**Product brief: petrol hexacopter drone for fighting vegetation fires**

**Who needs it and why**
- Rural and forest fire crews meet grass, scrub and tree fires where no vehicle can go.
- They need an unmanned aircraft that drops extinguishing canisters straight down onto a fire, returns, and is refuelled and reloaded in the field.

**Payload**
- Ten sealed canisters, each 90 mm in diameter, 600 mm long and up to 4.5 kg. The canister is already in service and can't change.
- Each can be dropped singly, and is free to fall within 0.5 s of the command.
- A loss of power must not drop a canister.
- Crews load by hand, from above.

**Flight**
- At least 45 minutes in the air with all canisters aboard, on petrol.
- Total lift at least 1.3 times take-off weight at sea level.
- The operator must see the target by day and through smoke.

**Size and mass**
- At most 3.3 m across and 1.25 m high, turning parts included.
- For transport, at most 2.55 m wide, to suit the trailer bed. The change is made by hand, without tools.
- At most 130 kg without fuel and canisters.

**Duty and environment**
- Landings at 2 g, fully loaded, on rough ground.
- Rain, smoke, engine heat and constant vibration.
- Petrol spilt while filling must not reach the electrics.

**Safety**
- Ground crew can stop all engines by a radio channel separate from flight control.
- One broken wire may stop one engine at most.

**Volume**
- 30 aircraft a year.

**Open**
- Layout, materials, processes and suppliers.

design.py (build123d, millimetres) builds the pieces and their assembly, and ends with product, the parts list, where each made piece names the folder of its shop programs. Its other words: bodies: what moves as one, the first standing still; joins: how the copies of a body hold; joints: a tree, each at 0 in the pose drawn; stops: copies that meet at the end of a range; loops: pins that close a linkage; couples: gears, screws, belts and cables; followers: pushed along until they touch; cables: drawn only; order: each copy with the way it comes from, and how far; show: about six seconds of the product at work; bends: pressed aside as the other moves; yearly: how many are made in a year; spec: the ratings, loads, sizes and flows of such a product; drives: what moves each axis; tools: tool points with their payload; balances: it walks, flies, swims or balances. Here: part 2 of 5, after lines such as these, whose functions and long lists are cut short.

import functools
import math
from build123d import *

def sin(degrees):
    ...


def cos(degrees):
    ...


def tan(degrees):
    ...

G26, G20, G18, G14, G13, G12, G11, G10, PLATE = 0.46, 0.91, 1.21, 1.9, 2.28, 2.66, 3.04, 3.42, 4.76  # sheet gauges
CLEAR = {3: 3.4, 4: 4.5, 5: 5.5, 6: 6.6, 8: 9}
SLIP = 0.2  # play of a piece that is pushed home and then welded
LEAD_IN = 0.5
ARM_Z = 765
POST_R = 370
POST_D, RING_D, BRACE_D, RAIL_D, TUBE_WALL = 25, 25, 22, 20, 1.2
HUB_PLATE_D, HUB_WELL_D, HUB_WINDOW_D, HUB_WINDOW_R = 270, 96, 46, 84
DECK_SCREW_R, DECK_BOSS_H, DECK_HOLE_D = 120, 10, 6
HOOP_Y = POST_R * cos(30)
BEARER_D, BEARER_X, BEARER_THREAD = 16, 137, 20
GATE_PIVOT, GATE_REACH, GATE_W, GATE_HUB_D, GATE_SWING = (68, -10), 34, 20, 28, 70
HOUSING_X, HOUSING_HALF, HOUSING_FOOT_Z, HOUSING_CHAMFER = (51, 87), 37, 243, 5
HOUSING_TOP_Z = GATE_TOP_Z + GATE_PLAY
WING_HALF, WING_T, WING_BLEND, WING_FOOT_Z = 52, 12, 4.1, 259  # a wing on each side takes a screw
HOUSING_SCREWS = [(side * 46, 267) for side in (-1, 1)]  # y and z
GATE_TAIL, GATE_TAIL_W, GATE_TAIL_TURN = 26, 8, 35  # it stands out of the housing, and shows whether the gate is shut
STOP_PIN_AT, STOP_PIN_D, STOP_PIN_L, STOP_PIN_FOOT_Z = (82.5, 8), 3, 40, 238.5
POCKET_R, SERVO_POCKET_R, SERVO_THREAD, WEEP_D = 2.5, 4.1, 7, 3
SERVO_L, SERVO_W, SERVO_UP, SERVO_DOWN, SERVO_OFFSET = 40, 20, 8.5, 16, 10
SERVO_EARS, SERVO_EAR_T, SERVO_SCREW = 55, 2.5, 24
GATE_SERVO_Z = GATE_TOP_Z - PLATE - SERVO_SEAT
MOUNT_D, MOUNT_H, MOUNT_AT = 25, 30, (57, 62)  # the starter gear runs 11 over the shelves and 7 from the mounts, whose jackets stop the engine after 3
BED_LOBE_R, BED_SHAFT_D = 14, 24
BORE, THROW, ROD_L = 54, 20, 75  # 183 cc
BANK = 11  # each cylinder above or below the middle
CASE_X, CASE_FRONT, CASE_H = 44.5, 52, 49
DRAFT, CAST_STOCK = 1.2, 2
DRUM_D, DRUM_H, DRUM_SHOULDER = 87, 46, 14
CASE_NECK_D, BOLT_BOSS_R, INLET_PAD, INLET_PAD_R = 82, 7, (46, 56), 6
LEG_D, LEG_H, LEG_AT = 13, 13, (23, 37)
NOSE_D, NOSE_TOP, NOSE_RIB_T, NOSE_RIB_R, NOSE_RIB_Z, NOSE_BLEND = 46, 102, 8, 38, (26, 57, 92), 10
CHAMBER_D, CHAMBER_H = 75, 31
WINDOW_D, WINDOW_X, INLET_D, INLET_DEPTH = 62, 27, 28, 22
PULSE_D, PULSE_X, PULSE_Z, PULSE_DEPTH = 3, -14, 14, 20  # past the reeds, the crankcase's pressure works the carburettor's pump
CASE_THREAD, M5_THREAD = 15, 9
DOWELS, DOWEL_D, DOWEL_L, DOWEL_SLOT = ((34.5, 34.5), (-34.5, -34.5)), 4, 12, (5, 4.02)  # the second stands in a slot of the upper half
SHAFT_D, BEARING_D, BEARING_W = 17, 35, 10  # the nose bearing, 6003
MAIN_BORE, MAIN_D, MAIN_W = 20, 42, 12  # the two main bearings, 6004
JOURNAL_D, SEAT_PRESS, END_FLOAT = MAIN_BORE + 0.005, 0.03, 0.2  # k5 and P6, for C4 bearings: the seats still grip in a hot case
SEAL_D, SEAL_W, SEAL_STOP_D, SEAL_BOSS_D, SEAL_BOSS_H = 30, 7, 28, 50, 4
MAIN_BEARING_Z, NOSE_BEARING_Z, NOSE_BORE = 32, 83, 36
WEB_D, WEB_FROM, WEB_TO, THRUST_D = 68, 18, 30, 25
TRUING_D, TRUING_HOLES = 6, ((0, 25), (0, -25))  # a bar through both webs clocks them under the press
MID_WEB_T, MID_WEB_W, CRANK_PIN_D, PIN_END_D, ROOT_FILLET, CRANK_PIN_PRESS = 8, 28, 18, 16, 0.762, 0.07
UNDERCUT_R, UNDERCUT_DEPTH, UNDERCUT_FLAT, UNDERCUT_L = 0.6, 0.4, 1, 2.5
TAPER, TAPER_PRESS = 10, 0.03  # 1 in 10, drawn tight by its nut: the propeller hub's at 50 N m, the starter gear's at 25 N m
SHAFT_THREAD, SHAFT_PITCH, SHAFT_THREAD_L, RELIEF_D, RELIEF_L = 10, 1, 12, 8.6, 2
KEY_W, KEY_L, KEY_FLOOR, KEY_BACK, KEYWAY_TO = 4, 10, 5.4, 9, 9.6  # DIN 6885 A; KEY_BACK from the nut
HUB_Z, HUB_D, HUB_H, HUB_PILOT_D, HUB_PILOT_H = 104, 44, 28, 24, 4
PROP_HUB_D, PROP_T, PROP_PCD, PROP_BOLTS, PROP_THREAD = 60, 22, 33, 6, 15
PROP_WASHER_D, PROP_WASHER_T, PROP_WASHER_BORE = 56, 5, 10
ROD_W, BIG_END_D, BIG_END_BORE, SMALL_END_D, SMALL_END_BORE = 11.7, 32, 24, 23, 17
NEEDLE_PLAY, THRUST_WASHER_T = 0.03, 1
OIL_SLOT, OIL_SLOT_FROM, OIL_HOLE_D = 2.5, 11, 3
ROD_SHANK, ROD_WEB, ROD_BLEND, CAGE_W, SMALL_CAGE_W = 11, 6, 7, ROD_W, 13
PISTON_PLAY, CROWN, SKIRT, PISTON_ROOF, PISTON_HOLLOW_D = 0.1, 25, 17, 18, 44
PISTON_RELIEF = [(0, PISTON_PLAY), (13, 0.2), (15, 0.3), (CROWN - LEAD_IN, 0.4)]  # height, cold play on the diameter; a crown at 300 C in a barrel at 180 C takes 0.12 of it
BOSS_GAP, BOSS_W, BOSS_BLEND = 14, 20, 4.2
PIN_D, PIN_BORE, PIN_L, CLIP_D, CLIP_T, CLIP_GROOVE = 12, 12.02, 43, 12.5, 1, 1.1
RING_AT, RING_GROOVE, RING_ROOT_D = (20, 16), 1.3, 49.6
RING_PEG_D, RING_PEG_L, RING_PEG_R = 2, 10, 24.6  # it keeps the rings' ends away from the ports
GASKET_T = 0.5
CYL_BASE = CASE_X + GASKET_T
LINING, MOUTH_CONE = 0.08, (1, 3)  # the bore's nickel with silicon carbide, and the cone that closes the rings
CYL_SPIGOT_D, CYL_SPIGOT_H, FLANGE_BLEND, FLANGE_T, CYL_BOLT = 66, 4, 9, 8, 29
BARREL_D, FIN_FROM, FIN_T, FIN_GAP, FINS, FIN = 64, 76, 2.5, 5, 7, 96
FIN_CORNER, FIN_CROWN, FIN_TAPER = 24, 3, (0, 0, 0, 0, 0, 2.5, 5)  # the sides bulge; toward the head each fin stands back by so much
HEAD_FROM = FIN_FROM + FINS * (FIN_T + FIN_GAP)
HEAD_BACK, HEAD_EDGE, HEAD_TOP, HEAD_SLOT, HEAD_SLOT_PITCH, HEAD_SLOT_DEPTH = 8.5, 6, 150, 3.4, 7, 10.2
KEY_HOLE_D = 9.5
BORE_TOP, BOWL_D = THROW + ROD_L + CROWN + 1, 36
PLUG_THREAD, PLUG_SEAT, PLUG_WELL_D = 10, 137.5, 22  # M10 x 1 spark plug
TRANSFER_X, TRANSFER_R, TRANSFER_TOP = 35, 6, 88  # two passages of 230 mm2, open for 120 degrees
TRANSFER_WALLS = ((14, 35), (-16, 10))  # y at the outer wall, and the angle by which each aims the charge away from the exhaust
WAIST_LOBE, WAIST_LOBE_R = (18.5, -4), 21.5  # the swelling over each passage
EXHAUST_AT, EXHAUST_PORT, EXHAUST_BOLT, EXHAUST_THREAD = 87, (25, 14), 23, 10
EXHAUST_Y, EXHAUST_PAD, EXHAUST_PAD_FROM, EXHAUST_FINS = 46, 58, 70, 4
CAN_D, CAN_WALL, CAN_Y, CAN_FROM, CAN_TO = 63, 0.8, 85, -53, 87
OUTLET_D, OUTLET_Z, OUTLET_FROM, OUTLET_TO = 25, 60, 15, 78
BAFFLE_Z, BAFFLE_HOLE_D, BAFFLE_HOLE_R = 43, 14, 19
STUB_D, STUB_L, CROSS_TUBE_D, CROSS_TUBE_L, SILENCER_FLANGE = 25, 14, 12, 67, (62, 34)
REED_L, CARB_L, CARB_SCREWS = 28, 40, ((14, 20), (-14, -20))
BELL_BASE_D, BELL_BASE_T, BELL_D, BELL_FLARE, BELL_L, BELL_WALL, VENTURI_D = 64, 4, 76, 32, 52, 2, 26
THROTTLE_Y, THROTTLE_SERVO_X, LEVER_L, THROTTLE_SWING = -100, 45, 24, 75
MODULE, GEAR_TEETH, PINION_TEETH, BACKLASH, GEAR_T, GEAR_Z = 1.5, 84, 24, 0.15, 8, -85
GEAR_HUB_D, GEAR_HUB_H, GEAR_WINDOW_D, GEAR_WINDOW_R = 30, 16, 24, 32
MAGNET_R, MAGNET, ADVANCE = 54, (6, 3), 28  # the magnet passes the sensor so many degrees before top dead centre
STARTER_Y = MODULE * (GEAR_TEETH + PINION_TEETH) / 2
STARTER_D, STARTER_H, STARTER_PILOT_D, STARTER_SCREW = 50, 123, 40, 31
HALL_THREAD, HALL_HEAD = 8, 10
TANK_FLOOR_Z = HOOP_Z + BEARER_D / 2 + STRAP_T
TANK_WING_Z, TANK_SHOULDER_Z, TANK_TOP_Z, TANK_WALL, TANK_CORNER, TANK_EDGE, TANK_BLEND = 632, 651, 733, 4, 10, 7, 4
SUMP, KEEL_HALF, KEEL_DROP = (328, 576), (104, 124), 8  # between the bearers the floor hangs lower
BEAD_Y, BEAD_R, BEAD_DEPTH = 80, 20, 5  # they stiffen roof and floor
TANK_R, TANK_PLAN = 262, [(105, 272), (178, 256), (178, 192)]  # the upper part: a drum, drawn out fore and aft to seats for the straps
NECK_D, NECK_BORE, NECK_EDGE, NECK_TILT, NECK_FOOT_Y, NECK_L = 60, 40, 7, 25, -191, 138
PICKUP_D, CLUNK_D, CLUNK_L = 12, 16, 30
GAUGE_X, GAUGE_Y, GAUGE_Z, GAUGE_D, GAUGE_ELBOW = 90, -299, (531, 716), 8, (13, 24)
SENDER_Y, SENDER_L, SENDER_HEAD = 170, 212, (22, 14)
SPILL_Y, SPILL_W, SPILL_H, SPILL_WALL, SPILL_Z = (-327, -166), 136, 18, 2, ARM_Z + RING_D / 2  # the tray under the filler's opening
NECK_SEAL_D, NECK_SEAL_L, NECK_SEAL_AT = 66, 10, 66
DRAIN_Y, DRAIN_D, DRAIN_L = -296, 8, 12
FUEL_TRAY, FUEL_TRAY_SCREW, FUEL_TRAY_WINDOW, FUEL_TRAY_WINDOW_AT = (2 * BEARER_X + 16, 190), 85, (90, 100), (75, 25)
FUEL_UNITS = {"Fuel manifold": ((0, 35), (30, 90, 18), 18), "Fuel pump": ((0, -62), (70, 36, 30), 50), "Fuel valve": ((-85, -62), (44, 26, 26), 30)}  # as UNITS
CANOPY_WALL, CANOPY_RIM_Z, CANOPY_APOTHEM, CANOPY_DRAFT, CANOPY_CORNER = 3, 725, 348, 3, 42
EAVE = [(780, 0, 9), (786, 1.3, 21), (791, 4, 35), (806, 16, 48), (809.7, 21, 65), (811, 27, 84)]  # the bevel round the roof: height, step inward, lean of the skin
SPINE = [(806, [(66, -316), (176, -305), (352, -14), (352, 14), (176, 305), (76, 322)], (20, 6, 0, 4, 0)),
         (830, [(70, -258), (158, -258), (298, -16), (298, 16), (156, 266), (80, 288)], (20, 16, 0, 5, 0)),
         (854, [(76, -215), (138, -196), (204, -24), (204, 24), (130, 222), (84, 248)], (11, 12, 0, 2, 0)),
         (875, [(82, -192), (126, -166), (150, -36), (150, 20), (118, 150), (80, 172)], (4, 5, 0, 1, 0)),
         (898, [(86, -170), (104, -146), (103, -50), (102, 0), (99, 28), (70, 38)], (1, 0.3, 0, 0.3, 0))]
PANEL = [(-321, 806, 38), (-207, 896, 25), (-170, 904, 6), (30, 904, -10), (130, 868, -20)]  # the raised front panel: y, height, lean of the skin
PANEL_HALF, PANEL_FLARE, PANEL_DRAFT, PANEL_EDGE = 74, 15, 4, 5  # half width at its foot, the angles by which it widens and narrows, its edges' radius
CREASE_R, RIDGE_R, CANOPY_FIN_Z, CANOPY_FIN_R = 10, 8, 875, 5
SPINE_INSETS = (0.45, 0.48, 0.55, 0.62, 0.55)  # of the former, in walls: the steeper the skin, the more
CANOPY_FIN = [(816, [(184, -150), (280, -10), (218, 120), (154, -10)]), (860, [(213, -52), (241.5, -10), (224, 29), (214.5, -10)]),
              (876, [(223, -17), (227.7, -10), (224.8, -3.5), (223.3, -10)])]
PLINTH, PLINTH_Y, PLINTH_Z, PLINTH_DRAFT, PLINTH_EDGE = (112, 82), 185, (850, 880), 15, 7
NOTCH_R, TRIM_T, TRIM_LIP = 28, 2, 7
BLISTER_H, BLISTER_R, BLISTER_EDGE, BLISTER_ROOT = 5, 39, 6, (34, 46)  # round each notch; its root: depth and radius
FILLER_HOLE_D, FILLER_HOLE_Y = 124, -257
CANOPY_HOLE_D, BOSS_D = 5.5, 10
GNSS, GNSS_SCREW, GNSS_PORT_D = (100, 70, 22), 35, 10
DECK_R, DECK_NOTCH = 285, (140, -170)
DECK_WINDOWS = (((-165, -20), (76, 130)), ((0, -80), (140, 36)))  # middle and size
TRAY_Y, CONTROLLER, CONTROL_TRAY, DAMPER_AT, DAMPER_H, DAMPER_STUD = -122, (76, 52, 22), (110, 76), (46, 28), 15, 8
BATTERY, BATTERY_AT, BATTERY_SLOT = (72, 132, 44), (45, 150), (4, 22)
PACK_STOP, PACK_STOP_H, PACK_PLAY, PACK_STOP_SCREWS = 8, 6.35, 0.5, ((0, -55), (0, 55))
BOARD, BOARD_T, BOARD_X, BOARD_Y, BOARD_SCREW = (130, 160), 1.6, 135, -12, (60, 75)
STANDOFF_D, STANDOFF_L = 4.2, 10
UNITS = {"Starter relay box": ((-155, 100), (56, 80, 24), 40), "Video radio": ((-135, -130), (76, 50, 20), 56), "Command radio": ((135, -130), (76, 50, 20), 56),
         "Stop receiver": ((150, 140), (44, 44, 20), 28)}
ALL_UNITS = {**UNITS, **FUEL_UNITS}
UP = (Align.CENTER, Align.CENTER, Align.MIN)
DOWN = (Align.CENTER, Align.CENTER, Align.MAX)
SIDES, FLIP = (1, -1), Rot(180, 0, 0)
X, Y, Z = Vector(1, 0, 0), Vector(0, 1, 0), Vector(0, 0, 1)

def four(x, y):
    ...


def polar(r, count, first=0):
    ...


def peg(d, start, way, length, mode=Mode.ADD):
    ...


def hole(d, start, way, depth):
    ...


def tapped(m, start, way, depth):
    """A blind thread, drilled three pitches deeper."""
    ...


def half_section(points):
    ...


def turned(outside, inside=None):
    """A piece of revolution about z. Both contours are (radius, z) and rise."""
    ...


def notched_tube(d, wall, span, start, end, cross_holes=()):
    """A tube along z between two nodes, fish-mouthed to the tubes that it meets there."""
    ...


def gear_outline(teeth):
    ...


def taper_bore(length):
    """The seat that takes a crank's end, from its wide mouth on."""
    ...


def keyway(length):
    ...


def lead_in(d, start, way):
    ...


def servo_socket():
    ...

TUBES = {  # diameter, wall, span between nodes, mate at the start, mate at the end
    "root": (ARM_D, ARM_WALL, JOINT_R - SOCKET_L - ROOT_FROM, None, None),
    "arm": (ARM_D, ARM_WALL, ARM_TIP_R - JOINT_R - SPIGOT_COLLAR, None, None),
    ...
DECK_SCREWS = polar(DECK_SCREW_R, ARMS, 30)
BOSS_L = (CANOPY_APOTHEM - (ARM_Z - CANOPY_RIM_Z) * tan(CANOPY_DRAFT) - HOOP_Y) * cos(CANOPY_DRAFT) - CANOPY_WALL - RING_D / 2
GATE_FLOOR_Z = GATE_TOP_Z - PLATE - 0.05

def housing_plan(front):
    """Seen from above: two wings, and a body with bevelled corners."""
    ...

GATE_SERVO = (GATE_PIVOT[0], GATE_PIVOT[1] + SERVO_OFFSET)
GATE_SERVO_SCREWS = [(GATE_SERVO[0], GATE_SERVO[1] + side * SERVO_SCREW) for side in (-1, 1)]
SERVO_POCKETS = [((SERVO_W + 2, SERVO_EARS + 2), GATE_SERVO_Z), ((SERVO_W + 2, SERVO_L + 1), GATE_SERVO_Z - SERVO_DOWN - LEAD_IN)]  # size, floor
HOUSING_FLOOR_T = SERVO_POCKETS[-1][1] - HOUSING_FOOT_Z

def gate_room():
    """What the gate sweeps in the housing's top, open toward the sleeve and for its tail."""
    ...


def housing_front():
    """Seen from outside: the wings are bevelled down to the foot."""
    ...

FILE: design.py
def make_gate_housing():
    with BuildPart() as housing:
        extrude(Pos(0, 0, HOUSING_FOOT_Z) * housing_plan(HOUSING_X[0]), amount=HOUSING_TOP_Z - HOUSING_FOOT_Z)
        with BuildSketch(Plane.YZ):
            Polygon(*housing_front(), align=None)
        extrude(amount=HOUSING_X[1], mode=Mode.INTERSECT)
        split(bisect_by=Plane((HOUSING_X[1] - HOUSING_CHAMFER, 0, HOUSING_FOOT_Z), z_dir=Z - X))
        extrude(Pos(0, 0, GATE_FLOOR_Z) * gate_room(), amount=2 * PLATE, mode=Mode.SUBTRACT)
        for size, floor in SERVO_POCKETS:
            with BuildSketch(Plane.XY.offset(floor)):
                with Locations(GATE_SERVO):
                    RectangleRounded(*size, SERVO_POCKET_R)
            extrude(amount=HOUSING_TOP_Z - floor, mode=Mode.SUBTRACT)
        for x, y in GATE_SERVO_SCREWS:
            tapped(3, (x, y, GATE_SERVO_Z), -Z, SERVO_THREAD)
        for at in HOUSING_SCREWS:
            hole(CLEAR[5], (HOUSING_X[0], *at), X, WING_T)
        hole(STOP_PIN_D, (*STOP_PIN_AT, STOP_PIN_FOOT_Z), Z, STOP_PIN_L)
        hole(WEEP_D, (*GATE_SERVO, HOUSING_FOOT_Z), Z, HOUSING_FLOOR_T)  # rain runs out of the servo's pocket
    return housing.part


def servo_arm(hub_d, reach, width, pin=0):
    with BuildPart() as arm:
        with BuildSketch() as outline:
            Circle(hub_d / 2)
            with Locations((reach / 2, 0)):
                SlotCenterToCenter(reach, width)
            fillet([v for v in outline.vertices() if 0 < v.X < hub_d / 2 and abs(v.Y) > 1], 3)
            add(servo_socket(), mode=Mode.SUBTRACT)
            if pin:
                with Locations((reach, 0)):
                    Circle(pin / 2, mode=Mode.SUBTRACT)
        extrude(amount=PLATE)
    return arm.part


def make_gate():
    """Hard plate that springs back from 90 N m, 75 times a canister's weight. Canisters are lowered onto it by hand."""
    with BuildPart() as gate:
        add(servo_arm(GATE_HUB_D, GATE_REACH, GATE_W))
        add(servo_arm(GATE_HUB_D, GATE_TAIL, GATE_TAIL_W), rotation=(0, 0, 180 + GATE_TAIL_TURN))
        extrude(servo_socket(), amount=PLATE, mode=Mode.SUBTRACT)
    return gate.part


def make_throttle_horn():
    return servo_arm(18, LEVER_L, 10, pin=3)


# ================================================================ engine: two-stroke opposed twin, crank along z, cylinders along x
def cylinder_bolts(side):
    return [(y, side * BANK + z) for y, z in four(CYL_BOLT, CYL_BOLT)]


def transfer_passages():
    """Seen along a cylinder. Their two streams meet at the wall opposite the exhaust and rise there: loop scavenging."""
    with BuildSketch(mode=Mode.PRIVATE) as passages:
        run = TRANSFER_X - 2 * TRANSFER_R
        front, back = [[(TRANSFER_X, y), (TRANSFER_X - run, y - run * tan(aim))] for y, aim in TRANSFER_WALLS]
        Polygon(*front, *back[::-1], align=None)
        fillet(passages.vertices(), TRANSFER_R)
        mirror(about=Plane.YZ)
    return passages.sketch


def bearing_seat(d, mouth, floor):
    r = (d - SEAT_PRESS) / 2
    return [(d / 2 + LEAD_IN, mouth), (r, mouth + LEAD_IN), (r, floor)]


# From the chamber outward. The upper main bearing's shoulder takes the thrust; the lower one has the end float
MAIN_TOP, NOSE_SEAT = MAIN_BEARING_Z + MAIN_W, (NOSE_BEARING_Z - 1, NOSE_BEARING_Z + BEARING_W)
CASE_SEATS = {1: [*bearing_seat(MAIN_D, CHAMBER_H, MAIN_TOP), (NOSE_BORE / 2, MAIN_TOP), *bearing_seat(BEARING_D, *NOSE_SEAT), (SEAL_STOP_D / 2, NOSE_SEAT[1])],
              -1: [*bearing_seat(MAIN_D, CHAMBER_H, MAIN_TOP + END_FLOAT), (SEAL_STOP_D / 2, MAIN_TOP + END_FLOAT)]}
CASE_ENDS = {1: NOSE_TOP, -1: CASE_H + SEAL_BOSS_H}


def case_openings(half):
    """Chamber, bearing and seal seats, cylinder seats, inlet and dowel holes of the upper (1) or lower (-1) half."""
    end = CASE_ENDS[half]
    hole(CHAMBER_D, (0, 0, 0), Z * half, CHAMBER_H)
    revolve(half_section([(r, half * z) for r, z in (*CASE_SEATS[half], (SEAL_STOP_D / 2, end), (0, end), (0, CHAMBER_H))]), Axis.Z, mode=Mode.SUBTRACT)
    hole(SEAL_D, Z * half * end, Z * -half, SEAL_W)
    lead_in(SEAL_D, Z * half * end, Z * -half)
    for side in (-1, 1):
        pad = (side * CASE_X, 0, side * BANK)
        hole(CYL_SPIGOT_D + SLIP, pad, X * -side, CYL_SPIGOT_H)
        lead_in(CYL_SPIGOT_D + SLIP, pad, X * -side)
        hole(WINDOW_D, pad, X * -side, CASE_X - WINDOW_X)
        extrude(Plane(pad, -Z, X * side) * transfer_passages(), amount=CASE_X - WINDOW_X, dir=X * -side, mode=Mode.SUBTRACT)
        for y, z in cylinder_bolts(side):
            if z * half > 0:
                tapped(5, (side * CASE_X, y, z), X * -side, M5_THREAD)
    hole(INLET_D, (0, -CASE_FRONT, 0), Y, INLET_DEPTH)
    for x, z in CARB_SCREWS:
        if z * half > 0:
            tapped(5, (x, -CASE_FRONT, z), Y, M5_THREAD)
    for x, y in DOWELS:
        hole(DOWEL_D, (x, y, 0), Z * half, DOWEL_L / 2 + 1)
        hole(DOWEL_D - 0.2, (x, y, 0), Z * half, DOWEL_L / 2 + 2)
        lead_in(DOWEL_D, (x, y, 0), Z * half)


def drawn_arch(middle, height, radius):
    """A round boss seen from its end, with flanks that run down to the parting at the draft."""
    shoulder, foot = (radius * cos(DRAFT), height + radius * sin(DRAFT)), radius / cos(DRAFT) + (height + CASE_H) * tan(DRAFT)
    with BuildSketch(mode=Mode.PRIVATE) as outline:
        with BuildLine():
            ThreePointArc((middle + shoulder[0], shoulder[1]), (middle, height + radius), (middle - shoulder[0], shoulder[1]))
            Polyline((middle - shoulder[0], shoulder[1]), (middle - foot, -CASE_H), (middle + foot, -CASE_H), (middle + shoulder[0], shoulder[1]))
        make_face()
    return outline.sketch


def drawn_post(d, top, edge=0):
    """A round boss that stands on the parting."""
    with BuildPart(mode=Mode.PRIVATE) as post:
        with Locations((0, 0, top)):
            Cone(d / 2 + (top + CAST_STOCK) * tan(DRAFT), d / 2, top + CAST_STOCK, align=DOWN)
        if edge:
            fillet(post.edges().sort_by(Axis.Z)[-1], edge)
    return post.part


def case_casting(half):
    """The upper (1) or lower (-1) half as it leaves the sand: a domed drum with a neck for each cylinder, bolt columns, inlet pad and ribbed nose."""
    end = CASE_ENDS[half] + CAST_STOCK
    with BuildPart() as casting:
        add(drawn_post(DRUM_D - 2 * DRUM_H * tan(DRAFT), DRUM_H, DRUM_SHOULDER))
        add(drawn_post(NOSE_D if half > 0 else SEAL_BOSS_D, end))
        if half > 0:
            revolve(half_section([(0, DRUM_H), (NOSE_D / 2 + NOSE_BLEND / 2, DRUM_H), (NOSE_D / 2, DRUM_H + 2 * NOSE_BLEND), (0, DRUM_H + 2 * NOSE_BLEND)]), Axis.Z)
            with BuildPart():
                with BuildSketch(Plane.XY.offset(NOSE_RIB_Z[0])):
                    Rectangle(DRUM_D, NOSE_RIB_T)
                    Rectangle(NOSE_RIB_T, DRUM_D)
                extrude(amount=NOSE_RIB_Z[2] - NOSE_RIB_Z[0], taper=DRAFT)
                revolve(half_section([(0, 0), *zip((NOSE_RIB_R + 2, NOSE_RIB_R, NOSE_D / 2), (0, *NOSE_RIB_Z[1:])), (0, NOSE_RIB_Z[2])]), Axis.Z, mode=Mode.INTERSECT)
        for side in SIDES:
            bank = side * half * BANK
            for boss in ((0, bank, CASE_NECK_D / 2), *[(y, bank + CYL_BOLT, BOLT_BOSS_R) for y in (-CYL_BOLT, CYL_BOLT)]):
                with BuildPart():
                    extrude(Plane.YZ * drawn_arch(*boss), amount=CASE_X + 2 * CAST_STOCK, dir=X * side)
                    split(bisect_by=Plane((side * WINDOW_X, 0, BANK + CASE_NECK_D / 2), z_dir=(side * sin(35), 0, -cos(35))))  # it runs out into the dome
        with BuildSketch(Plane.XZ) as pad:
            Trapezoid(INLET_PAD[0] + 2 * INLET_PAD[1] * tan(DRAFT), INLET_PAD[1], 90 - DRAFT)
            fillet(pad.vertices(), INLET_PAD_R)
        extrude(amount=CASE_FRONT + 2 * CAST_STOCK)
        with Locations(*four(*LEG_AT)):
            add(drawn_post(LEG_D + 1, CASE_THREAD + 10, 4) if half > 0 else drawn_post(LEG_D, CASE_H + LEG_H + CAST_STOCK))
        with BuildSketch(Plane.XY.offset(-CAST_STOCK)):
            Rectangle(2 * CASE_X + 3 * CAST_STOCK, 2 * CASE_FRONT + 3 * CAST_STOCK)
        extrude(amount=NOSE_TOP + 3 * CAST_STOCK, taper=DRAFT, mode=Mode.INTERSECT)
        if half < 0:
            mirror(about=Plane.XY, mode=Mode.REPLACE)
    return casting.part


def faced_case(half, height):
    with BuildPart() as case:
        add(case_casting(half))
        Box(2 * CASE_X, 2 * CASE_FRONT, height, align=UP if half > 0 else DOWN, mode=Mode.INTERSECT)
    return case.part


def dowel_slot():
    with BuildSketch(mode=Mode.PRIVATE) as slot:
        with Locations(DOWELS[1]):
            SlotOverall(*DOWEL_SLOT, rotation=45)
    return slot.sketch


def make_upper_crankcase():
    with BuildPart() as case:
        add(faced_case(1, NOSE_TOP))
        extrude(dowel_slot(), amount=DOWEL_L / 2 + 1, mode=Mode.SUBTRACT)
        case_openings(1)
        hole(PULSE_D, (PULSE_X, -CASE_FRONT, PULSE_Z), Y, PULSE_DEPTH)
        for x, y in four(*LEG_AT):
            tapped(6, (x, y, 0), Z, CASE_THREAD)
    return case.part


def make_lower_crankcase():
    with BuildPart() as case:
        add(faced_case(-1, CASE_H + LEG_H))
        hole(SEAL_BOSS_D + 2 * CAST_STOCK, (0, 0, -CASE_ENDS[-1]), -Z, LEG_H)
        case_openings(-1)
        for x, y in four(*LEG_AT):
            hole(CLEAR[6], (x, y, 0), -Z, CASE_H + LEG_H)
    return case.part


UPPER_SEAT = (HUB_Z, HUB_Z + HUB_H + HUB_PILOT_H)  # where hub and gear sit on their cranks
LOWER_SEAT = (-GEAR_Z - GEAR_HUB_H, -GEAR_Z)
SHAFT_FROM = MAIN_TOP + 2


def crank_taper(seat):
    return [(SHAFT_D / 2 - (z - seat[0]) / TAPER / 2, z) for z in (seat[0], seat[1] - RELIEF_L)]


def crank_outside(seat):
    end = seat[1] + SHAFT_THREAD_L
    return [(WEB_D / 2 - LEAD_IN, WEB_FROM), (WEB_D / 2, WEB_FROM + LEAD_IN), (WEB_D / 2, WEB_TO - LEAD_IN), (WEB_D / 2 - LEAD_IN, WEB_TO), (THRUST_D / 2 + 1.5, WEB_TO), (THRUST_D / 2, WEB_TO + 1.5),
            (THRUST_D / 2, MAIN_BEARING_Z), (JOURNAL_D / 2, MAIN_BEARING_Z), (JOURNAL_D / 2, MAIN_TOP - LEAD_IN), (SHAFT_D / 2, SHAFT_FROM), *crank_taper(seat),
            (SHAFT_THREAD / 2, seat[1] - RELIEF_L), (SHAFT_THREAD / 2, end - 0.7), (SHAFT_THREAD / 2 - 0.7, end)]


# The grinding wheel runs out in an undercut like DIN 509 E, which also rounds the journal's root
UNDERCUT = [(JOURNAL_D / 2 - UNDERCUT_DEPTH, MAIN_BEARING_Z), (JOURNAL_D / 2 - UNDERCUT_DEPTH, MAIN_BEARING_Z + UNDERCUT_FLAT), (JOURNAL_D / 2, MAIN_BEARING_Z + UNDERCUT_L)]


def key_outline():
    with BuildSketch(mode=Mode.PRIVATE) as outline:
        SlotOverall(KEY_L, KEY_W)
    return outline.sketch


def key_plane(seat):
    return Plane((KEY_FLOOR, 0, seat[1] - KEY_BACK), Z, X)


def crank_half(seat):
    outside = crank_outside(seat)
    root = outside.index((JOURNAL_D / 2, MAIN_BEARING_Z))
    relief = [(RELIEF_D / 2, seat[1] - RELIEF_L), (RELIEF_D / 2, seat[1]), (SHAFT_THREAD / 2, seat[1])]
    with BuildPart() as crank:
        with BuildSketch(Plane.XZ) as section:
            Polygon(*outside[:root], *UNDERCUT, *outside[root + 1:-3], *relief, *outside[-2:], (0, outside[-1][1]), (0, WEB_FROM), align=None)
            fillet(section.vertices().sort_by_distance((*UNDERCUT[0], 0))[0], UNDERCUT_R)
        revolve(axis=Axis.Z)
        extrude(key_plane(seat) * key_outline(), amount=KEY_W, mode=Mode.SUBTRACT)
        hole(PIN_END_D - CRANK_PIN_PRESS, (THROW, 0, WEB_FROM), Z, MAIN_BEARING_Z - WEB_FROM)
        for x, y in TRUING_HOLES:
            hole(TRUING_D, (x, y, WEB_FROM), Z, WEB_TO - WEB_FROM)
    return crank.part


def make_upper_crank():
    return crank_half(UPPER_SEAT)


def make_lower_crank():
    return crank_half(LOWER_SEAT)


CRANK_PIN_END = WEB_TO - LEAD_IN


def make_crank_centre():
    with BuildPart() as centre:
        with BuildSketch():
            SlotCenterToCenter(2 * THROW, MID_WEB_W)
        extrude(amount=MID_WEB_T / 2, both=True)
        for side in (-1, 1):
            peg(CRANK_PIN_D, (side * THROW, 0, 0), Z * side, WEB_FROM)  # the web is pressed home on this shoulder
            peg(PIN_END_D, (side * THROW, 0, 0), Z * side, CRANK_PIN_END)
        fillet([edge for edge in centre.edges().filter_by(GeomType.CIRCLE) if edge.radius < MID_WEB_W / 3 and abs(edge.center().Z) < MID_WEB_T], ROOT_FILLET)
        chamfer(centre.edges().group_by(Axis.Z)[0] + centre.edges().group_by(Axis.Z)[-1], LEAD_IN)
    return centre.part


def rod_outline():
    with BuildSketch(mode=Mode.PRIVATE) as outline:
        Circle(BIG_END_D / 2)
        with Locations((ROD_L, 0)):
            Circle(SMALL_END_D / 2)
        Rectangle(ROD_L, ROD_SHANK, align=(Align.MIN, Align.CENTER))
        fillet([v for v in outline.vertices() if abs(abs(v.Y) - ROD_SHANK / 2) < 0.01], ROD_BLEND)
    return outline.sketch


def make_connecting_rod():
    with BuildPart() as rod:
        extrude(rod_outline(), amount=ROD_W / 2, both=True)
        with BuildPart(mode=Mode.PRIVATE) as relief:  # the shank is thinner than the eyes
            with BuildSketch(Plane((ROD_L / 2, 0, ROD_WEB / 2))):
                Rectangle(2 * ROD_L, ROD_L)
                for side, d in ((-1, BIG_END_D), (1, SMALL_END_D)):
                    with Locations((side * ROD_L / 2, 0)):
                        Circle(d / 2, mode=Mode.SUBTRACT)
            extrude(amount=ROD_W)
            fillet(relief.edges().filter_by(GeomType.CIRCLE).group_by(Axis.Z)[0], ROOT_FILLET)
        add([relief.part, relief.part.mirror(Plane.XY)], mode=Mode.SUBTRACT)
        for x, bore in ((0, BIG_END_BORE), (ROD_L, SMALL_END_BORE)):
            hole(bore + NEEDLE_PLAY, (x, 0, -ROD_W / 2), Z, ROD_W)
        with GridLocations(0, 2 * OIL_SLOT_FROM + BIG_END_D, 1, 2):  # the oil mist reaches the needles here
            Box(BIG_END_D, BIG_END_D, OIL_SLOT, mode=Mode.SUBTRACT)
        hole(OIL_HOLE_D, (ROD_L, 0, 0), X, SMALL_END_D)
    return rod.part


PISTON_R = (BORE - PISTON_PLAY) / 2
PISTON_OUTSIDE = [(PISTON_R - LEAD_IN, -SKIRT), (PISTON_R, -SKIRT + LEAD_IN), *[((BORE - play) / 2, z) for z, play in PISTON_RELIEF], ((BORE - PISTON_RELIEF[-1][1]) / 2 - LEAD_IN, CROWN)]
CLIP_AT = PIN_L / 2 + 0.1


def piston_hollow():
    with BuildSketch(mode=Mode.PRIVATE) as hollow:
        Circle(PISTON_HOLLOW_D / 2)
        with GridLocations(BOSS_GAP + PISTON_HOLLOW_D, 0, 2, 1):
            Rectangle(PISTON_HOLLOW_D, BOSS_W, mode=Mode.SUBTRACT)
        fillet([v for v in hollow.vertices() if abs(v.X) > BOSS_GAP and abs(v.Y) > 1], BOSS_BLEND)
        fillet([v for v in hollow.vertices() if abs(abs(v.X) - BOSS_GAP / 2) < 0.01], 2)
    return hollow.sketch


def make_piston():
    """The pin runs along x through the origin."""
    with BuildPart() as piston:
        add(turned(PISTON_OUTSIDE))
        for z in RING_AT:
            with BuildSketch(Plane.XY.offset(z)):
                Circle(BORE)
                Circle(RING_ROOT_D / 2, mode=Mode.SUBTRACT)
            extrude(amount=RING_GROOVE, mode=Mode.SUBTRACT)
        extrude(Pos(0, 0, -SKIRT) * piston_hollow(), amount=SKIRT + PISTON_ROOF, mode=Mode.SUBTRACT)
        hole(PIN_BORE, (-BORE, 0, 0), X, 2 * BORE)
        hole(RING_PEG_D, (0, -RING_PEG_R, CROWN), -Z, RING_PEG_L + LEAD_IN)
        for side in (-1, 1):
            hole(CLIP_D, (side * CLIP_AT, 0, 0), X * side, CLIP_GROOVE)
    return piston.part


FIN_GROOVES = [FIN_FROM + FIN_T + k * (FIN_T + FIN_GAP) for k in range(FINS)]
HEAD_SLOTS = [k * HEAD_SLOT_PITCH for k in range(-3, 4)]
CYL_FOOT = CYL_BASE - CYL_SPIGOT_H


BARE_BORE = BORE + 2 * LINING


def flange_outline():
    """Round, with an ear for each screw."""
    with BuildSketch(mode=Mode.PRIVATE) as outline:
        Circle(CASE_NECK_D / 2)
        with Locations(*four(CYL_BOLT, CYL_BOLT)):
            Circle(BOLT_BOSS_R)
        fillet([v for v in outline.vertices() if abs(math.hypot(v.X, v.Y) - CASE_NECK_D / 2) < 0.01 and abs(v.Y) > 1], FLANGE_BLEND)
    return outline.sketch


def waist():
    """The round barrel, drawn out to an oval over the two passages."""
    with BuildSketch(mode=Mode.PRIVATE) as outline:
        Circle(BARREL_D / 2)
        with Locations(WAIST_LOBE):
            Circle(WAIST_LOBE_R)
        toward, spread = math.degrees(math.atan2(*WAIST_LOBE[::-1])), math.degrees(math.acos((BARREL_D / 2 - WAIST_LOBE_R) / math.hypot(*WAIST_LOBE)))
        front, back = [[Vector(at) + Vector(cos(a), sin(a)) * r for at, r in (((0, 0), BARREL_D / 2), (WAIST_LOBE, WAIST_LOBE_R))] for a in (toward - spread, toward + spread)]
        Polygon(*front, *back[::-1], align=None)
        mirror(about=Plane.YZ)
    return outline.sketch


def exhaust_core():
    """Under and between the lower fins the barrel runs out to a solid pad for the silencer."""
    with BuildSketch(mode=Mode.PRIVATE) as core:
        add(waist())
        half = [(WAIST_LOBE[0] + WAIST_LOBE_R * cos(13), WAIST_LOBE[1] + WAIST_LOBE_R * sin(13)), (EXHAUST_PAD / 2, EXHAUST_Y)]
        Polygon(*half, *[(-x, y) for x, y in half[::-1]], align=None)
    return core.sketch


def fin_outline(back):
    """A rounded square with bulging sides, flat toward the silencer."""
    corners = four(FIN / 2 - FIN_CROWN - back, FIN / 2 - FIN_CROWN - back)
    with BuildSketch(mode=Mode.PRIVATE) as outline:
        with BuildLine():
            for start, end in zip(corners, corners[1:] + corners[:1]):
                SagittaArc(start, end, -FIN_CROWN)
        make_face()
        fillet(outline.vertices(), FIN_CORNER - 1.5 * back)
        with Locations((0, EXHAUST_Y)):
            Rectangle(FIN, FIN, align=(Align.CENTER, Align.MIN), mode=Mode.SUBTRACT)
    return outline.sketch


CYL_INSIDE = [(BARE_BORE / 2 + MOUTH_CONE[0], CYL_FOOT), (BARE_BORE / 2, CYL_FOOT + MOUTH_CONE[1]), (BARE_BORE / 2, BORE_TOP), (BOWL_D / 2, BORE_TOP)]


def make_cylinder():
    """z is the distance from the crank's axis; the exhaust is at +y."""
    with BuildPart() as cylinder:
        peg(CYL_SPIGOT_D, (0, 0, CYL_FOOT), Z, CYL_SPIGOT_H)
        chamfer(cylinder.edges().group_by(Axis.Z)[0], LEAD_IN)
        extrude(Pos(0, 0, CYL_BASE) * flange_outline(), amount=FLANGE_T, dir=Z)
        pad_top = FIN_GROOVES[EXHAUST_FINS]
        extrude(Pos(0, 0, CYL_BASE) * waist(), amount=EXHAUST_PAD_FROM - CYL_BASE, dir=Z)
        extrude(Pos(0, 0, EXHAUST_PAD_FROM) * exhaust_core(), amount=pad_top - EXHAUST_PAD_FROM, dir=Z)
        for z, back in zip(FIN_GROOVES, FIN_TAPER):
            extrude(Pos(0, 0, z) * fin_outline(back), amount=FIN_T, dir=-Z)
        peg(BARREL_D, (0, 0, pad_top), Z, HEAD_FROM - pad_top)
        extrude(Pos(0, 0, HEAD_FROM) * fin_outline(HEAD_BACK), amount=HEAD_TOP - HEAD_FROM, dir=Z)
        fillet(cylinder.edges().group_by(Axis.Z)[-1], HEAD_EDGE)
        with Locations(*[(0, y, HEAD_TOP) for y in HEAD_SLOTS]):
            Box(FIN, HEAD_SLOT, HEAD_SLOT_DEPTH, align=DOWN, mode=Mode.SUBTRACT)
        revolve(half_section([*CYL_INSIDE, (BOWL_D / 2, HEAD_FROM), (0, HEAD_FROM), (0, CYL_FOOT)]), Axis.Z, mode=Mode.SUBTRACT)
        extrude(Pos(0, 0, CYL_FOOT) * transfer_passages(), amount=TRANSFER_TOP - CYL_FOOT, dir=Z, mode=Mode.SUBTRACT)
        hole(PLUG_THREAD, (0, 0, HEAD_FROM), Z, PLUG_SEAT - HEAD_FROM)
        hole(PLUG_WELL_D, (0, 0, PLUG_SEAT), Z, HEAD_TOP - PLUG_SEAT)
        for side in (-1, 1):
            tapped(5, (side * EXHAUST_BOLT, EXHAUST_Y, EXHAUST_AT), -Y, EXHAUST_THREAD)
        for x, y in four(CYL_BOLT, CYL_BOLT):
            hole(CLEAR[5], (x, y, CYL_BASE), Z, FLANGE_T)
            hole(KEY_HOLE_D, (x, y, EXHAUST_PAD_FROM), Z, HEAD_TOP - EXHAUST_PAD_FROM)
        with BuildSketch(Plane.XZ):
            with Locations((0, EXHAUST_AT)):
                SlotOverall(*EXHAUST_PORT)
        extrude(amount=-EXHAUST_Y, mode=Mode.SUBTRACT)
    return cylinder.part


def make_base_gasket():
    with BuildPart() as gasket:
        with BuildSketch():
            add(flange_outline())
            Circle(CYL_SPIGOT_D / 2 + SLIP, mode=Mode.SUBTRACT)
            add(transfer_passages(), mode=Mode.SUBTRACT)
            with Locations(*four(CYL_BOLT, CYL_BOLT)):
                Circle(CLEAR[5] / 2, mode=Mode.SUBTRACT)
        extrude(amount=GASKET_T)
    return gasket.part


def inlet_block(length, bore=INLET_D, pulse_depth=None):
    """The face that gasket, reed block and carburettor share. The pulse passage runs through the first two, and ends at the carburettor's pump."""
    with BuildPart() as block:
        with BuildSketch():
            RectangleRounded(*INLET_PAD, INLET_PAD_R)
            Circle(bore / 2, mode=Mode.SUBTRACT)
            with Locations(*CARB_SCREWS):
                Circle(CLEAR[5] / 2, mode=Mode.SUBTRACT)
        extrude(amount=length)
        hole(PULSE_D, (PULSE_X, PULSE_Z, 0), Z, pulse_depth or length)
    return block.part


def make_inlet_gasket():
    return inlet_block(GASKET_T)


BELL_OUTSIDE = [(BELL_BASE_D / 2, 0), (BELL_BASE_D / 2, BELL_BASE_T), (BELL_D / 2, BELL_FLARE), (BELL_D / 2, BELL_L - 1), (BELL_D / 2 - LEAD_IN, BELL_L)]
BELL_INSIDE = [(VENTURI_D / 2, 0), (VENTURI_D / 2, BELL_BASE_T), (BELL_BASE_D / 2 - BELL_WALL, BELL_BASE_T), (BELL_D / 2 - BELL_WALL, BELL_FLARE), (BELL_D / 2 - BELL_WALL, BELL_L)]


def make_intake_bell():
    with BuildPart() as bell:
        add(turned(BELL_OUTSIDE, BELL_INSIDE))
        for x, y in CARB_SCREWS:
            hole(CLEAR[5], (x, y, 0), Z, BELL_BASE_T)
    return bell.part


CAN_FOOT = CAN_FROM + G20


def can_holes(side):
    """Diameter, height and the wall that it pierces; the cylinder is at -y."""
    port = side * BANK - CAN_FOOT
    return [(STUB_D, port, -1), (OUTLET_D, OUTLET_Z - CAN_FOOT, 1), *[(CROSS_TUBE_D + SLIP / 2, port + z, wall) for z in (-EXHAUST_BOLT, EXHAUST_BOLT) for wall in (-1, 1)]]


def silencer_can(side):
    with BuildPart() as can:
        add(notched_tube(*TUBES["can"]))
        for d, z, wall in can_holes(side):
            hole(d, (0, 0, z), Y * wall, CAN_D)
    return can.part


def make_high_silencer_can():
    return silencer_can(1)

def make_low_silencer_can():
    return silencer_can(-1)


def make_silencer_lid():
    with BuildPart() as lid:
        Cylinder(CAN_D / 2, G20, align=UP)
    return lid.part


def make_silencer_baffle():
    """It parts the can into an expansion chamber and an outlet chamber."""
    with BuildPart() as baffle:
        with BuildSketch():
            Circle((CAN_D - SLIP) / 2 - CAN_WALL)
            with PolarLocations(BAFFLE_HOLE_R, 3, 30):
                Circle(BAFFLE_HOLE_D / 2, mode=Mode.SUBTRACT)
        extrude(amount=G20)
    return baffle.part


def make_silencer_outlet():
    return notched_tube(*TUBES["outlet"])


def make_silencer_stub():
    return notched_tube(*TUBES["stub"])


def make_silencer_cross_tube():
    """It stays the can, and lets screw and key through to the flange."""
    return notched_tube(*TUBES["cross tube"])


def make_silencer_flange():
    with BuildPart() as flange:
        with BuildSketch():
            RectangleRounded(*SILENCER_FLANGE, 8)
            Circle((STUB_D + SLIP) / 2, mode=Mode.SUBTRACT)
            with GridLocations(2 * EXHAUST_BOLT, 0, 2, 1):
                Circle(CLEAR[5] / 2, mode=Mode.SUBTRACT)
        extrude(amount=PLATE)
    return flange.part


def make_exhaust_gasket():
    with BuildPart() as gasket:
        with BuildSketch():
            RectangleRounded(*SILENCER_FLANGE, 8)
            Circle((STUB_D + SLIP) / 2, mode=Mode.SUBTRACT)
            with GridLocations(2 * EXHAUST_BOLT, 0, 2, 1):
                Circle(CLEAR[5] / 2, mode=Mode.SUBTRACT)
        extrude(amount=G26)
    return gasket.part


HUB_OUTSIDE = [(HUB_D / 2 - LEAD_IN, 0), (HUB_D / 2, LEAD_IN), (HUB_D / 2, HUB_H - LEAD_IN), (HUB_D / 2 - LEAD_IN, HUB_H), (HUB_PILOT_D / 2 - 0.05, HUB_H),
               (HUB_PILOT_D / 2 - 0.05, HUB_H + HUB_PILOT_H - LEAD_IN), (HUB_PILOT_D / 2 - 0.05 - LEAD_IN, HUB_H + HUB_PILOT_H)]
HUB_INSIDE = taper_bore(HUB_H + HUB_PILOT_H)
PROP_SCREWS = polar(PROP_PCD / 2, PROP_BOLTS)


def make_propeller_hub():
    with BuildPart() as hub:
        add(turned(HUB_OUTSIDE, HUB_INSIDE))
        keyway(HUB_H + HUB_PILOT_H)
        for x, y in PROP_SCREWS:
            tapped(5, (x, y, HUB_H), -Z, PROP_THREAD)
    return hub.part


WASHER_OUTSIDE = [(HUB_PILOT_D / 2 - 0.05 - LEAD_IN, -HUB_PILOT_H), (HUB_PILOT_D / 2 - 0.05, LEAD_IN - HUB_PILOT_H), (HUB_PILOT_D / 2 - 0.05, 0), (PROP_WASHER_D / 2, 0),
                  (PROP_WASHER_D / 2, PROP_WASHER_T - 1.5), (PROP_WASHER_D / 2 - 1.5, PROP_WASHER_T)]
WASHER_INSIDE = [(PROP_WASHER_BORE / 2, -HUB_PILOT_H), (PROP_WASHER_BORE / 2, PROP_WASHER_T)]


def make_propeller_washer():
    with BuildPart() as washer:
        add(turned(WASHER_OUTSIDE, WASHER_INSIDE))
        for x, y in PROP_SCREWS:
            hole(CLEAR[5], (x, y, 0), Z, PROP_WASHER_T)
    return washer.part


GEAR_WINDOWS = polar(GEAR_WINDOW_R, 6)
GEAR_INSIDE = [(r, GEAR_HUB_H - z) for r, z in taper_bore(GEAR_HUB_H)]
MAGNET_POCKETS = [(-hand * MAGNET_R * sin(ADVANCE), MAGNET_R * cos(ADVANCE)) for hand in (1, -1)]  # for an engine that turns anticlockwise, and clockwise


def make_starter_gear():
    with BuildPart() as gear:
        extrude(gear_outline(GEAR_TEETH), amount=GEAR_T)
        Cylinder(GEAR_HUB_D / 2, GEAR_HUB_H, align=UP)
        revolve(half_section([*GEAR_INSIDE, (0, 0), (0, GEAR_HUB_H)]), Axis.Z, mode=Mode.SUBTRACT)
        keyway(GEAR_HUB_H)
        for x, y in GEAR_WINDOWS:
            hole(GEAR_WINDOW_D, (x, y, 0), Z, GEAR_T)
        for x, y in MAGNET_POCKETS:
            hole(MAGNET[0] + 0.1, (x, y, GEAR_T), -Z, MAGNET[1])
    return gear.part


THROTTLE_SERVO = (THROTTLE_SERVO_X + SERVO_OFFSET, THROTTLE_Y)
THROTTLE_SERVO_SCREWS = [(THROTTLE_SERVO[0] + side * SERVO_SCREW, THROTTLE_Y) for side in (-1, 1)]
STARTER_SCREWS = [(side * STARTER_SCREW, STARTER_Y) for side in (-1, 1)]
BED_TAPS = [*[(3, at) for at in THROTTLE_SERVO_SCREWS], *[(4, at) for at in STARTER_SCREWS], (HALL_THREAD, (0, -MAGNET_R), 1)]


def make_engine_plate():
    x, y = MOUNT_AT[0] + BED_LOBE_R, MOUNT_AT[1] + BED_LOBE_R
    tab = (THROTTLE_SERVO[0] - 31, THROTTLE_SERVO[0] + 31, THROTTLE_Y - 9)
    with BuildPart() as plate:
        with BuildSketch() as outline:
            Polygon((-x, -y), (tab[0], -y), (tab[0], tab[2]), (tab[1], tab[2]), (tab[1], -y), (x, -y + 2 * BED_LOBE_R), (CASE_X, -BED_LOBE_R), (CASE_X, BED_LOBE_R), (x, y - 2 * BED_LOBE_R), (x, y), (CASE_X, y),
                    (STARTER_SCREW, STARTER_Y + 26), (-STARTER_SCREW, STARTER_Y + 26), (-CASE_X, y), (-x, y), (-x, y - 2 * BED_LOBE_R), (-CASE_X, BED_LOBE_R), (-CASE_X, -BED_LOBE_R), (-x, -y + 2 * BED_LOBE_R), align=None)
            fillet(outline.vertices(), 8)
            Circle(BED_SHAFT_D / 2, mode=Mode.SUBTRACT)
            with Locations(*four(*LEG_AT), *four(*MOUNT_AT)):
                Circle(CLEAR[6] / 2, mode=Mode.SUBTRACT)
            with Locations((0, STARTER_Y)):
                Circle((STARTER_PILOT_D + SLIP) / 2, mode=Mode.SUBTRACT)
            with Locations(THROTTLE_SERVO):
                RectangleRounded(SERVO_L + 0.6, SERVO_W + 0.6, 1, mode=Mode.SUBTRACT)
            for m, at, *_ in BED_TAPS:
                with Locations(at):
                    Circle(m / 2, mode=Mode.SUBTRACT)
        extrude(amount=PLATE)
    return plate.part


# ================================================================ tank: HDPE, rotomoulded, 41 L
NECK_WAY = Vector(0, -sin(NECK_TILT), cos(NECK_TILT))
NECK_FOOT = Vector(0, NECK_FOOT_Y, TANK_TOP_Z)
NECK_TOP = NECK_FOOT + NECK_WAY * NECK_L


def sump_section(*top):
    """Seen from the front."""
    half = [(KEEL_HALF[0], TANK_FLOOR_Z - KEEL_DROP), (KEEL_HALF[1], TANK_FLOOR_Z), (SUMP[0] / 2, TANK_FLOOR_Z), *top]
    with BuildSketch(mode=Mode.PRIVATE) as section:
        Polygon(*half, *[(-x, z) for x, z in half[::-1]], align=None)
        fillet(section.vertices(), TANK_EDGE + 1)
    return section.sketch


@functools.cache
def tank_body(inset=0):
    """The tank's outside, or with an inset the room inside it."""
    with BuildPart() as sump:
        with BuildSketch(Plane.XZ):
            add(sump_section((SUMP[0] / 2, TANK_SHOULDER_Z)))
            if inset:
                offset(amount=-inset)
        extrude(amount=SUMP[1] / 2 - inset, both=True)
        fillet(sump.edges().filter_by(Plane.XZ), TANK_EDGE - inset)
    with BuildPart() as tank:
        with BuildSketch(Plane.XY.offset(TANK_WING_Z + inset)) as plan:
            with BuildLine():
                for side in SIDES:
                    Polyline(*[(x, side * y) for x, y in TANK_PLAN[::-1]], *[(-x, side * y) for x, y in TANK_PLAN])
                    ThreePointArc((side * TANK_PLAN[-1][0], -TANK_PLAN[-1][1]), (side * TANK_R, 0), (side * TANK_PLAN[-1][0], TANK_PLAN[-1][1]))
            make_face()
            fillet(plan.vertices(), TANK_CORNER)
            if inset:
                offset(amount=-inset)
        extrude(amount=TANK_TOP_Z - TANK_WING_Z - 2 * inset, dir=Z)
        fillet(tank.edges().filter_by(Plane.XY), TANK_EDGE - inset)
        upper = tank.part
        add(sump.part)
        fillet(new_edges(upper, sump.part, combined=tank.part), TANK_BLEND / 2 + inset)
        peg(NECK_D - 2 * inset, NECK_FOOT - NECK_WAY * 30, NECK_WAY, NECK_L + 30 - inset)
        fillet(tank.edges().filter_by(GeomType.CIRCLE).sort_by(Axis.Z)[-1], NECK_EDGE - inset)
        roof = tank.faces().filter_by(Plane.XY).sort_by(Axis.Z)[-1]
        fillet(roof.inner_wires()[0].edges(), TANK_BLEND / 2 + inset)
        with BuildSketch(Plane.YZ):
            with Locations(*[(side * BEAD_Y, z) for side in (-1, 1) for z in (TANK_TOP_Z + BEAD_R - BEAD_DEPTH, TANK_FLOOR_Z - KEEL_DROP - BEAD_R + BEAD_DEPTH)]):
                Circle(BEAD_R + inset)
        extrude(amount=POST_R, both=True, mode=Mode.SUBTRACT)
    return tank.part


GAUGE_PORTS = [(GAUGE_X, -y, z) for y, z in zip((SUMP[1] / 2, TANK_PLAN[0][1]), GAUGE_Z)]
TANK_PORTS = [((0, 0, TANK_TOP_Z), Z), ((0, SENDER_Y, TANK_TOP_Z), Z), *[(at, -Y) for at in GAUGE_PORTS]]  # each takes a rubber bush


def make_tank():
    with BuildPart() as tank:
        add(tank_body())
        add(tank_body(TANK_WALL), mode=Mode.SUBTRACT)
        hole(NECK_BORE, NECK_TOP, -NECK_WAY, 2 * TANK_WALL)
        for at, way in TANK_PORTS:
            hole(PICKUP_D, at, -way, 2 * TANK_WALL)
    return tank.part


def make_spill_tray():
    """Spilt petrol and rain that come through the filler's opening run out by its drain."""
    length, seal = SPILL_Y[1] - SPILL_Y[0], NECK_FOOT + NECK_WAY * NECK_SEAL_AT
    with BuildPart() as tray:
        for inset, mode in ((0, Mode.ADD), (SPILL_WALL, Mode.SUBTRACT)):
            with BuildSketch(Plane((0, sum(SPILL_Y) / 2, SPILL_Z + inset))):
                SlotOverall(length - 2 * inset, SPILL_W - 2 * inset, rotation=90)
            extrude(amount=SPILL_H, mode=mode)
        peg(NECK_SEAL_D + 2 * SPILL_WALL, NECK_FOOT, NECK_WAY, NECK_SEAL_AT + NECK_SEAL_L)
        split(bisect_by=Plane.XY.offset(SPILL_Z))
        hole(NECK_D + 2, NECK_FOOT, NECK_WAY, NECK_L)
        hole(NECK_SEAL_D, seal, NECK_WAY, NECK_L)
        peg(DRAIN_D, (0, DRAIN_Y, SPILL_Z), -Z, DRAIN_L)
        hole(DRAIN_D - 3, (0, DRAIN_Y, SPILL_Z + SPILL_WALL), -Z, DRAIN_L + SPILL_WALL)
    return tray.part


def make_fuel_tray():
    with BuildPart() as tray:
        with BuildSketch():
            RectangleRounded(*FUEL_TRAY, 8)
            with Locations(*four(*FUEL_TRAY_WINDOW_AT)[:2]):
                RectangleRounded(*FUEL_TRAY_WINDOW, 10, mode=Mode.SUBTRACT)
            with Locations(*four(BEARER_X, FUEL_TRAY_SCREW), *[at for name in FUEL_UNITS for at in unit_screws(name)]):
                Circle(CLEAR[4] / 2, mode=Mode.SUBTRACT)
        extrude(amount=G13)
    return tray.part


# ================================================================ canopy: ABS, vacuum formed and routed
def skirt_apothem(z):
    return CANOPY_APOTHEM - (z - CANOPY_RIM_Z) * tan(CANOPY_DRAFT)


def corner_radius(apothem):
    """How far out the flats lie through which the arms leave."""
    return apothem - CANOPY_APOTHEM + CANOPY_APOTHEM / cos(30) - CANOPY_CORNER * tan(30)


def rounded_outline(points, z, inset, radius):
    with BuildSketch(Plane.XY.offset(z), mode=Mode.PRIVATE) as outline:
        Polygon(*points, align=None)
        fillet(outline.vertices(), radius)
        if inset:
            offset(amount=-inset)
    return outline.sketch.face()


def skirt_outline(apothem, z, inset):
    r = corner_radius(apothem)
    half = (apothem - r * cos(30)) / sin(30)
    return rounded_outline([(r * cos(a) - side * half * sin(a), r * sin(a) + side * half * cos(a)) for a in range(0, 360, 60) for side in (-1, 1)], z, inset, 2 * CREASE_R)


def pad_outline(x, y, size, z, inset, radius=5):
    return rounded_outline([(x + dx, y + dy) for dx, dy in four(size[0] / 2, size[1] / 2)], z, inset, radius)


def spine_section(z, creases, scoops, inset):
    with BuildSketch(Plane.XY.offset(z), mode=Mode.PRIVATE) as section:
        with BuildLine():
            for side in SIDES:
                corners = [(side * x, y) for x, y in creases]
                for start, end, depth in zip(corners, corners[1:], scoops):
                    SagittaArc(start, end, side * depth) if depth else Line(start, end)
            for x, y in (creases[0], creases[-1]):
                Line((-x, y), (x, y))
        make_face()
        fillet(section.vertices().filter_by(lambda v: math.dist((abs(v.X), v.Y), creases[1]) < 1), RIDGE_R)
        if inset:
            offset(amount=-inset, kind=Kind.INTERSECTION)
    return section.sketch.face()


def fin_section(z, corners, side, inset):
    with BuildSketch(Plane.XY.offset(z), mode=Mode.PRIVATE) as section:
        Polygon(*[(side * x, y) for x, y in corners[::side]], align=None)
        offset(amount=CANOPY_FIN_R - inset)
    return section.sketch.face()


def panel_section(y, top, wall):
    half = [(PANEL_HALF - 1.05 * wall + (min(y, PANEL[2][0]) - PANEL[0][0]) * tan(PANEL_FLARE) - (z - PANEL[0][1]) * tan(PANEL_DRAFT), z) for z in (EAVE[0][0] - wall, top)]
    with BuildSketch(Plane.XZ.offset(-y), mode=Mode.PRIVATE) as section:
        Polygon(*half, *[(-x, z) for x, z in half[::-1]], align=None)
        fillet(section.vertices().group_by(Axis.Y)[-1], PANEL_EDGE - wall)
    return section.sketch.face()


def blister_plane(a):
    """The face of the blister through which the arm at angle a leaves; y is up."""
    r = corner_radius(skirt_apothem(ARM_Z)) + BLISTER_H
    return Plane((r * cos(a), r * sin(a), ARM_Z), (-sin(a), cos(a), 0), (cos(a) * cos(CANOPY_DRAFT), sin(a) * cos(CANOPY_DRAFT), sin(CANOPY_DRAFT)))


def blister_section(radius):
    drop = 2 * (ARM_Z - CANOPY_RIM_Z)
    shoulder, foot = (radius * cos(CANOPY_DRAFT), radius * sin(CANOPY_DRAFT)), (radius / cos(CANOPY_DRAFT) + drop * tan(CANOPY_DRAFT), -drop)
    with BuildSketch(mode=Mode.PRIVATE) as section:
        with BuildLine():
            ThreePointArc(shoulder, (0, radius), (-shoulder[0], shoulder[1]))
            Polyline((-shoulder[0], shoulder[1]), (-foot[0], foot[1]), foot, shoulder)
        make_face()
    return section.sketch.face()


def blister(wall):
    with BuildPart(mode=Mode.PRIVATE) as pad:
        loft([Pos(0, 0, -depth - wall) * blister_section(radius - 0.88 * wall) for depth, radius in (BLISTER_ROOT, (0, BLISTER_R))])
        fillet(pad.edges().group_by(Axis.Z)[-1].sort_by(Axis.Y)[1:], BLISTER_EDGE - wall)
    return pad.part


def canopy_fin(side, wall):
    with BuildPart(mode=Mode.PRIVATE) as fin:
        loft([fin_section(z - 0.85 * wall, corners, side, 0.6 * wall) for z, corners in CANOPY_FIN], ruled=True)
        split(bisect_by=Plane.XY.offset(CANOPY_FIN_Z - wall), keep=Keep.BOTTOM)
    return fin.part


def plinth(wall):
    """It carries the satellite aerial."""
    flare = 2 * (PLINTH_Z[1] - PLINTH_Z[0]) * tan(PLINTH_DRAFT)
    with BuildPart(mode=Mode.PRIVATE) as pad:
        loft([pad_outline(0, PLINTH_Y, (PLINTH[0] + flare, PLINTH[1] + flare), PLINTH_Z[0] - wall, 0.78 * wall, CREASE_R), pad_outline(0, PLINTH_Y, PLINTH, PLINTH_Z[1] - wall, 0.78 * wall, CREASE_R)])
        fillet(pad.edges().group_by(Axis.Z)[-1], PLINTH_EDGE - wall)
    return pad.part


@functools.cache
def canopy_body(wall=0):
    """The canopy's outside, or with a wall the former that it is drawn over."""
    below = CANOPY_RIM_Z - 4 * wall
    with BuildPart() as canopy:
        loft([skirt_outline(skirt_apothem(below), below, wall), *[skirt_outline(skirt_apothem(z) - step, z - wall * sin(lean), wall * cos(lean)) for z, step, lean in EAVE]], ruled=True)
        add([blister_plane(a) * blister(wall) for a in range(0, 360, 60)])
        split(bisect_by=Plane.XY.offset(below))
        loft([spine_section(z - 0.87 * wall, *section, inset * wall) for (z, *section), inset in zip(SPINE, SPINE_INSETS)])
        loft([panel_section(y + wall * sin(lean), z - wall * cos(lean), wall) for y, z, lean in PANEL], ruled=True)
        add([canopy_fin(side, wall) for side in SIDES])
        add(plinth(wall))
    return canopy.part


def canopy_fixings():
    """Where a boss stands on the middle of each ring tube, square to the skirt."""
    return [Plane((HOOP_Y * cos(a), HOOP_Y * sin(a), ARM_Z), z_dir=(cos(a) * cos(CANOPY_DRAFT), sin(a) * cos(CANOPY_DRAFT), sin(CANOPY_DRAFT))).offset(RING_D / 2) for a in range(30, 360, 60)]


def arch(radius):
    """An arm's notch, seen along the arm from its axis, down to the rim."""
    with BuildSketch(mode=Mode.PRIVATE) as outline:
        Circle(radius)
        Rectangle(2 * radius, ARM_Z - CANOPY_RIM_Z, align=(Align.CENTER, Align.MAX))
    return outline.sketch


GNSS_HOLES = [(CLEAR[4], -GNSS_SCREW), (GNSS_PORT_D, 0), (CLEAR[4], GNSS_SCREW)]


def make_canopy():
    with BuildPart() as canopy:
        add(canopy_body())
        add(canopy_body(CANOPY_WALL), mode=Mode.SUBTRACT)
        for a in range(0, 360, 60):
            extrude(Plane((0, 0, ARM_Z), (-sin(a), cos(a), 0), (cos(a), sin(a), 0)).offset(POST_R - 20) * arch(NOTCH_R), amount=50, mode=Mode.SUBTRACT)
        hole(FILLER_HOLE_D, (0, FILLER_HOLE_Y, EAVE[0][0]), Z, 120)
        for place in canopy_fixings():
            hole(CANOPY_HOLE_D, place.origin, place.z_dir, 2 * BOSS_L)
        for d, x in GNSS_HOLES:
            hole(d, (x, PLINTH_Y, PLINTH_Z[1]), -Z, 2 * CANOPY_WALL)
    return canopy.part


# ================================================================ deck
def unit_screws(name):
    (x, y), _, apart = ALL_UNITS[name]
    return [(x - apart / 2, y), (x + apart / 2, y)]


DAMPERS = [(x, TRAY_Y + y) for x, y in four(*DAMPER_AT)]
BOARD_SCREWS = [(side * BOARD_SCREW[0], row * BOARD_SCREW[1]) for side in (-1, 1) for row in (-1, 0, 1)]
STANDOFFS = [(BOARD_X + x, BOARD_Y + y) for x, y in BOARD_SCREWS]
BATTERY_SLOT_X = BATTERY_AT[0] + BATTERY[0] / 2 + BATTERY_SLOT[0] / 2


def make_deck():
    with BuildPart() as deck:
        with BuildSketch() as outline:
            RegularPolygon(DECK_R, 6)
            with Locations((0, DECK_NOTCH[1])):
                Rectangle(DECK_NOTCH[0], DECK_R, align=(Align.CENTER, Align.MAX), mode=Mode.SUBTRACT)
            fillet(outline.vertices(), 15)
            Circle(HUB_WELL_D / 2, mode=Mode.SUBTRACT)
            for at, size in DECK_WINDOWS:
                with Locations(at):
                    RectangleRounded(*size, 15, mode=Mode.SUBTRACT)
            with Locations(*DECK_SCREWS):
                Circle(DECK_HOLE_D / 2, mode=Mode.SUBTRACT)
            with Locations(*DAMPERS, *[at for name in UNITS for at in unit_screws(name)], *[(x, BATTERY_AT[1] + y) for x, y in PACK_STOP_SCREWS]):
                Circle(CLEAR[4] / 2, mode=Mode.SUBTRACT)
            with Locations(*[(side * BATTERY_SLOT_X, BATTERY_AT[1]) for side in (-1, 1)]):
                RectangleRounded(*BATTERY_SLOT, 0.5, mode=Mode.SUBTRACT)
            with Locations(*STANDOFFS):
                Circle(STANDOFF_D / 2, mode=Mode.SUBTRACT)
        extrude(amount=G13)
    return deck.part
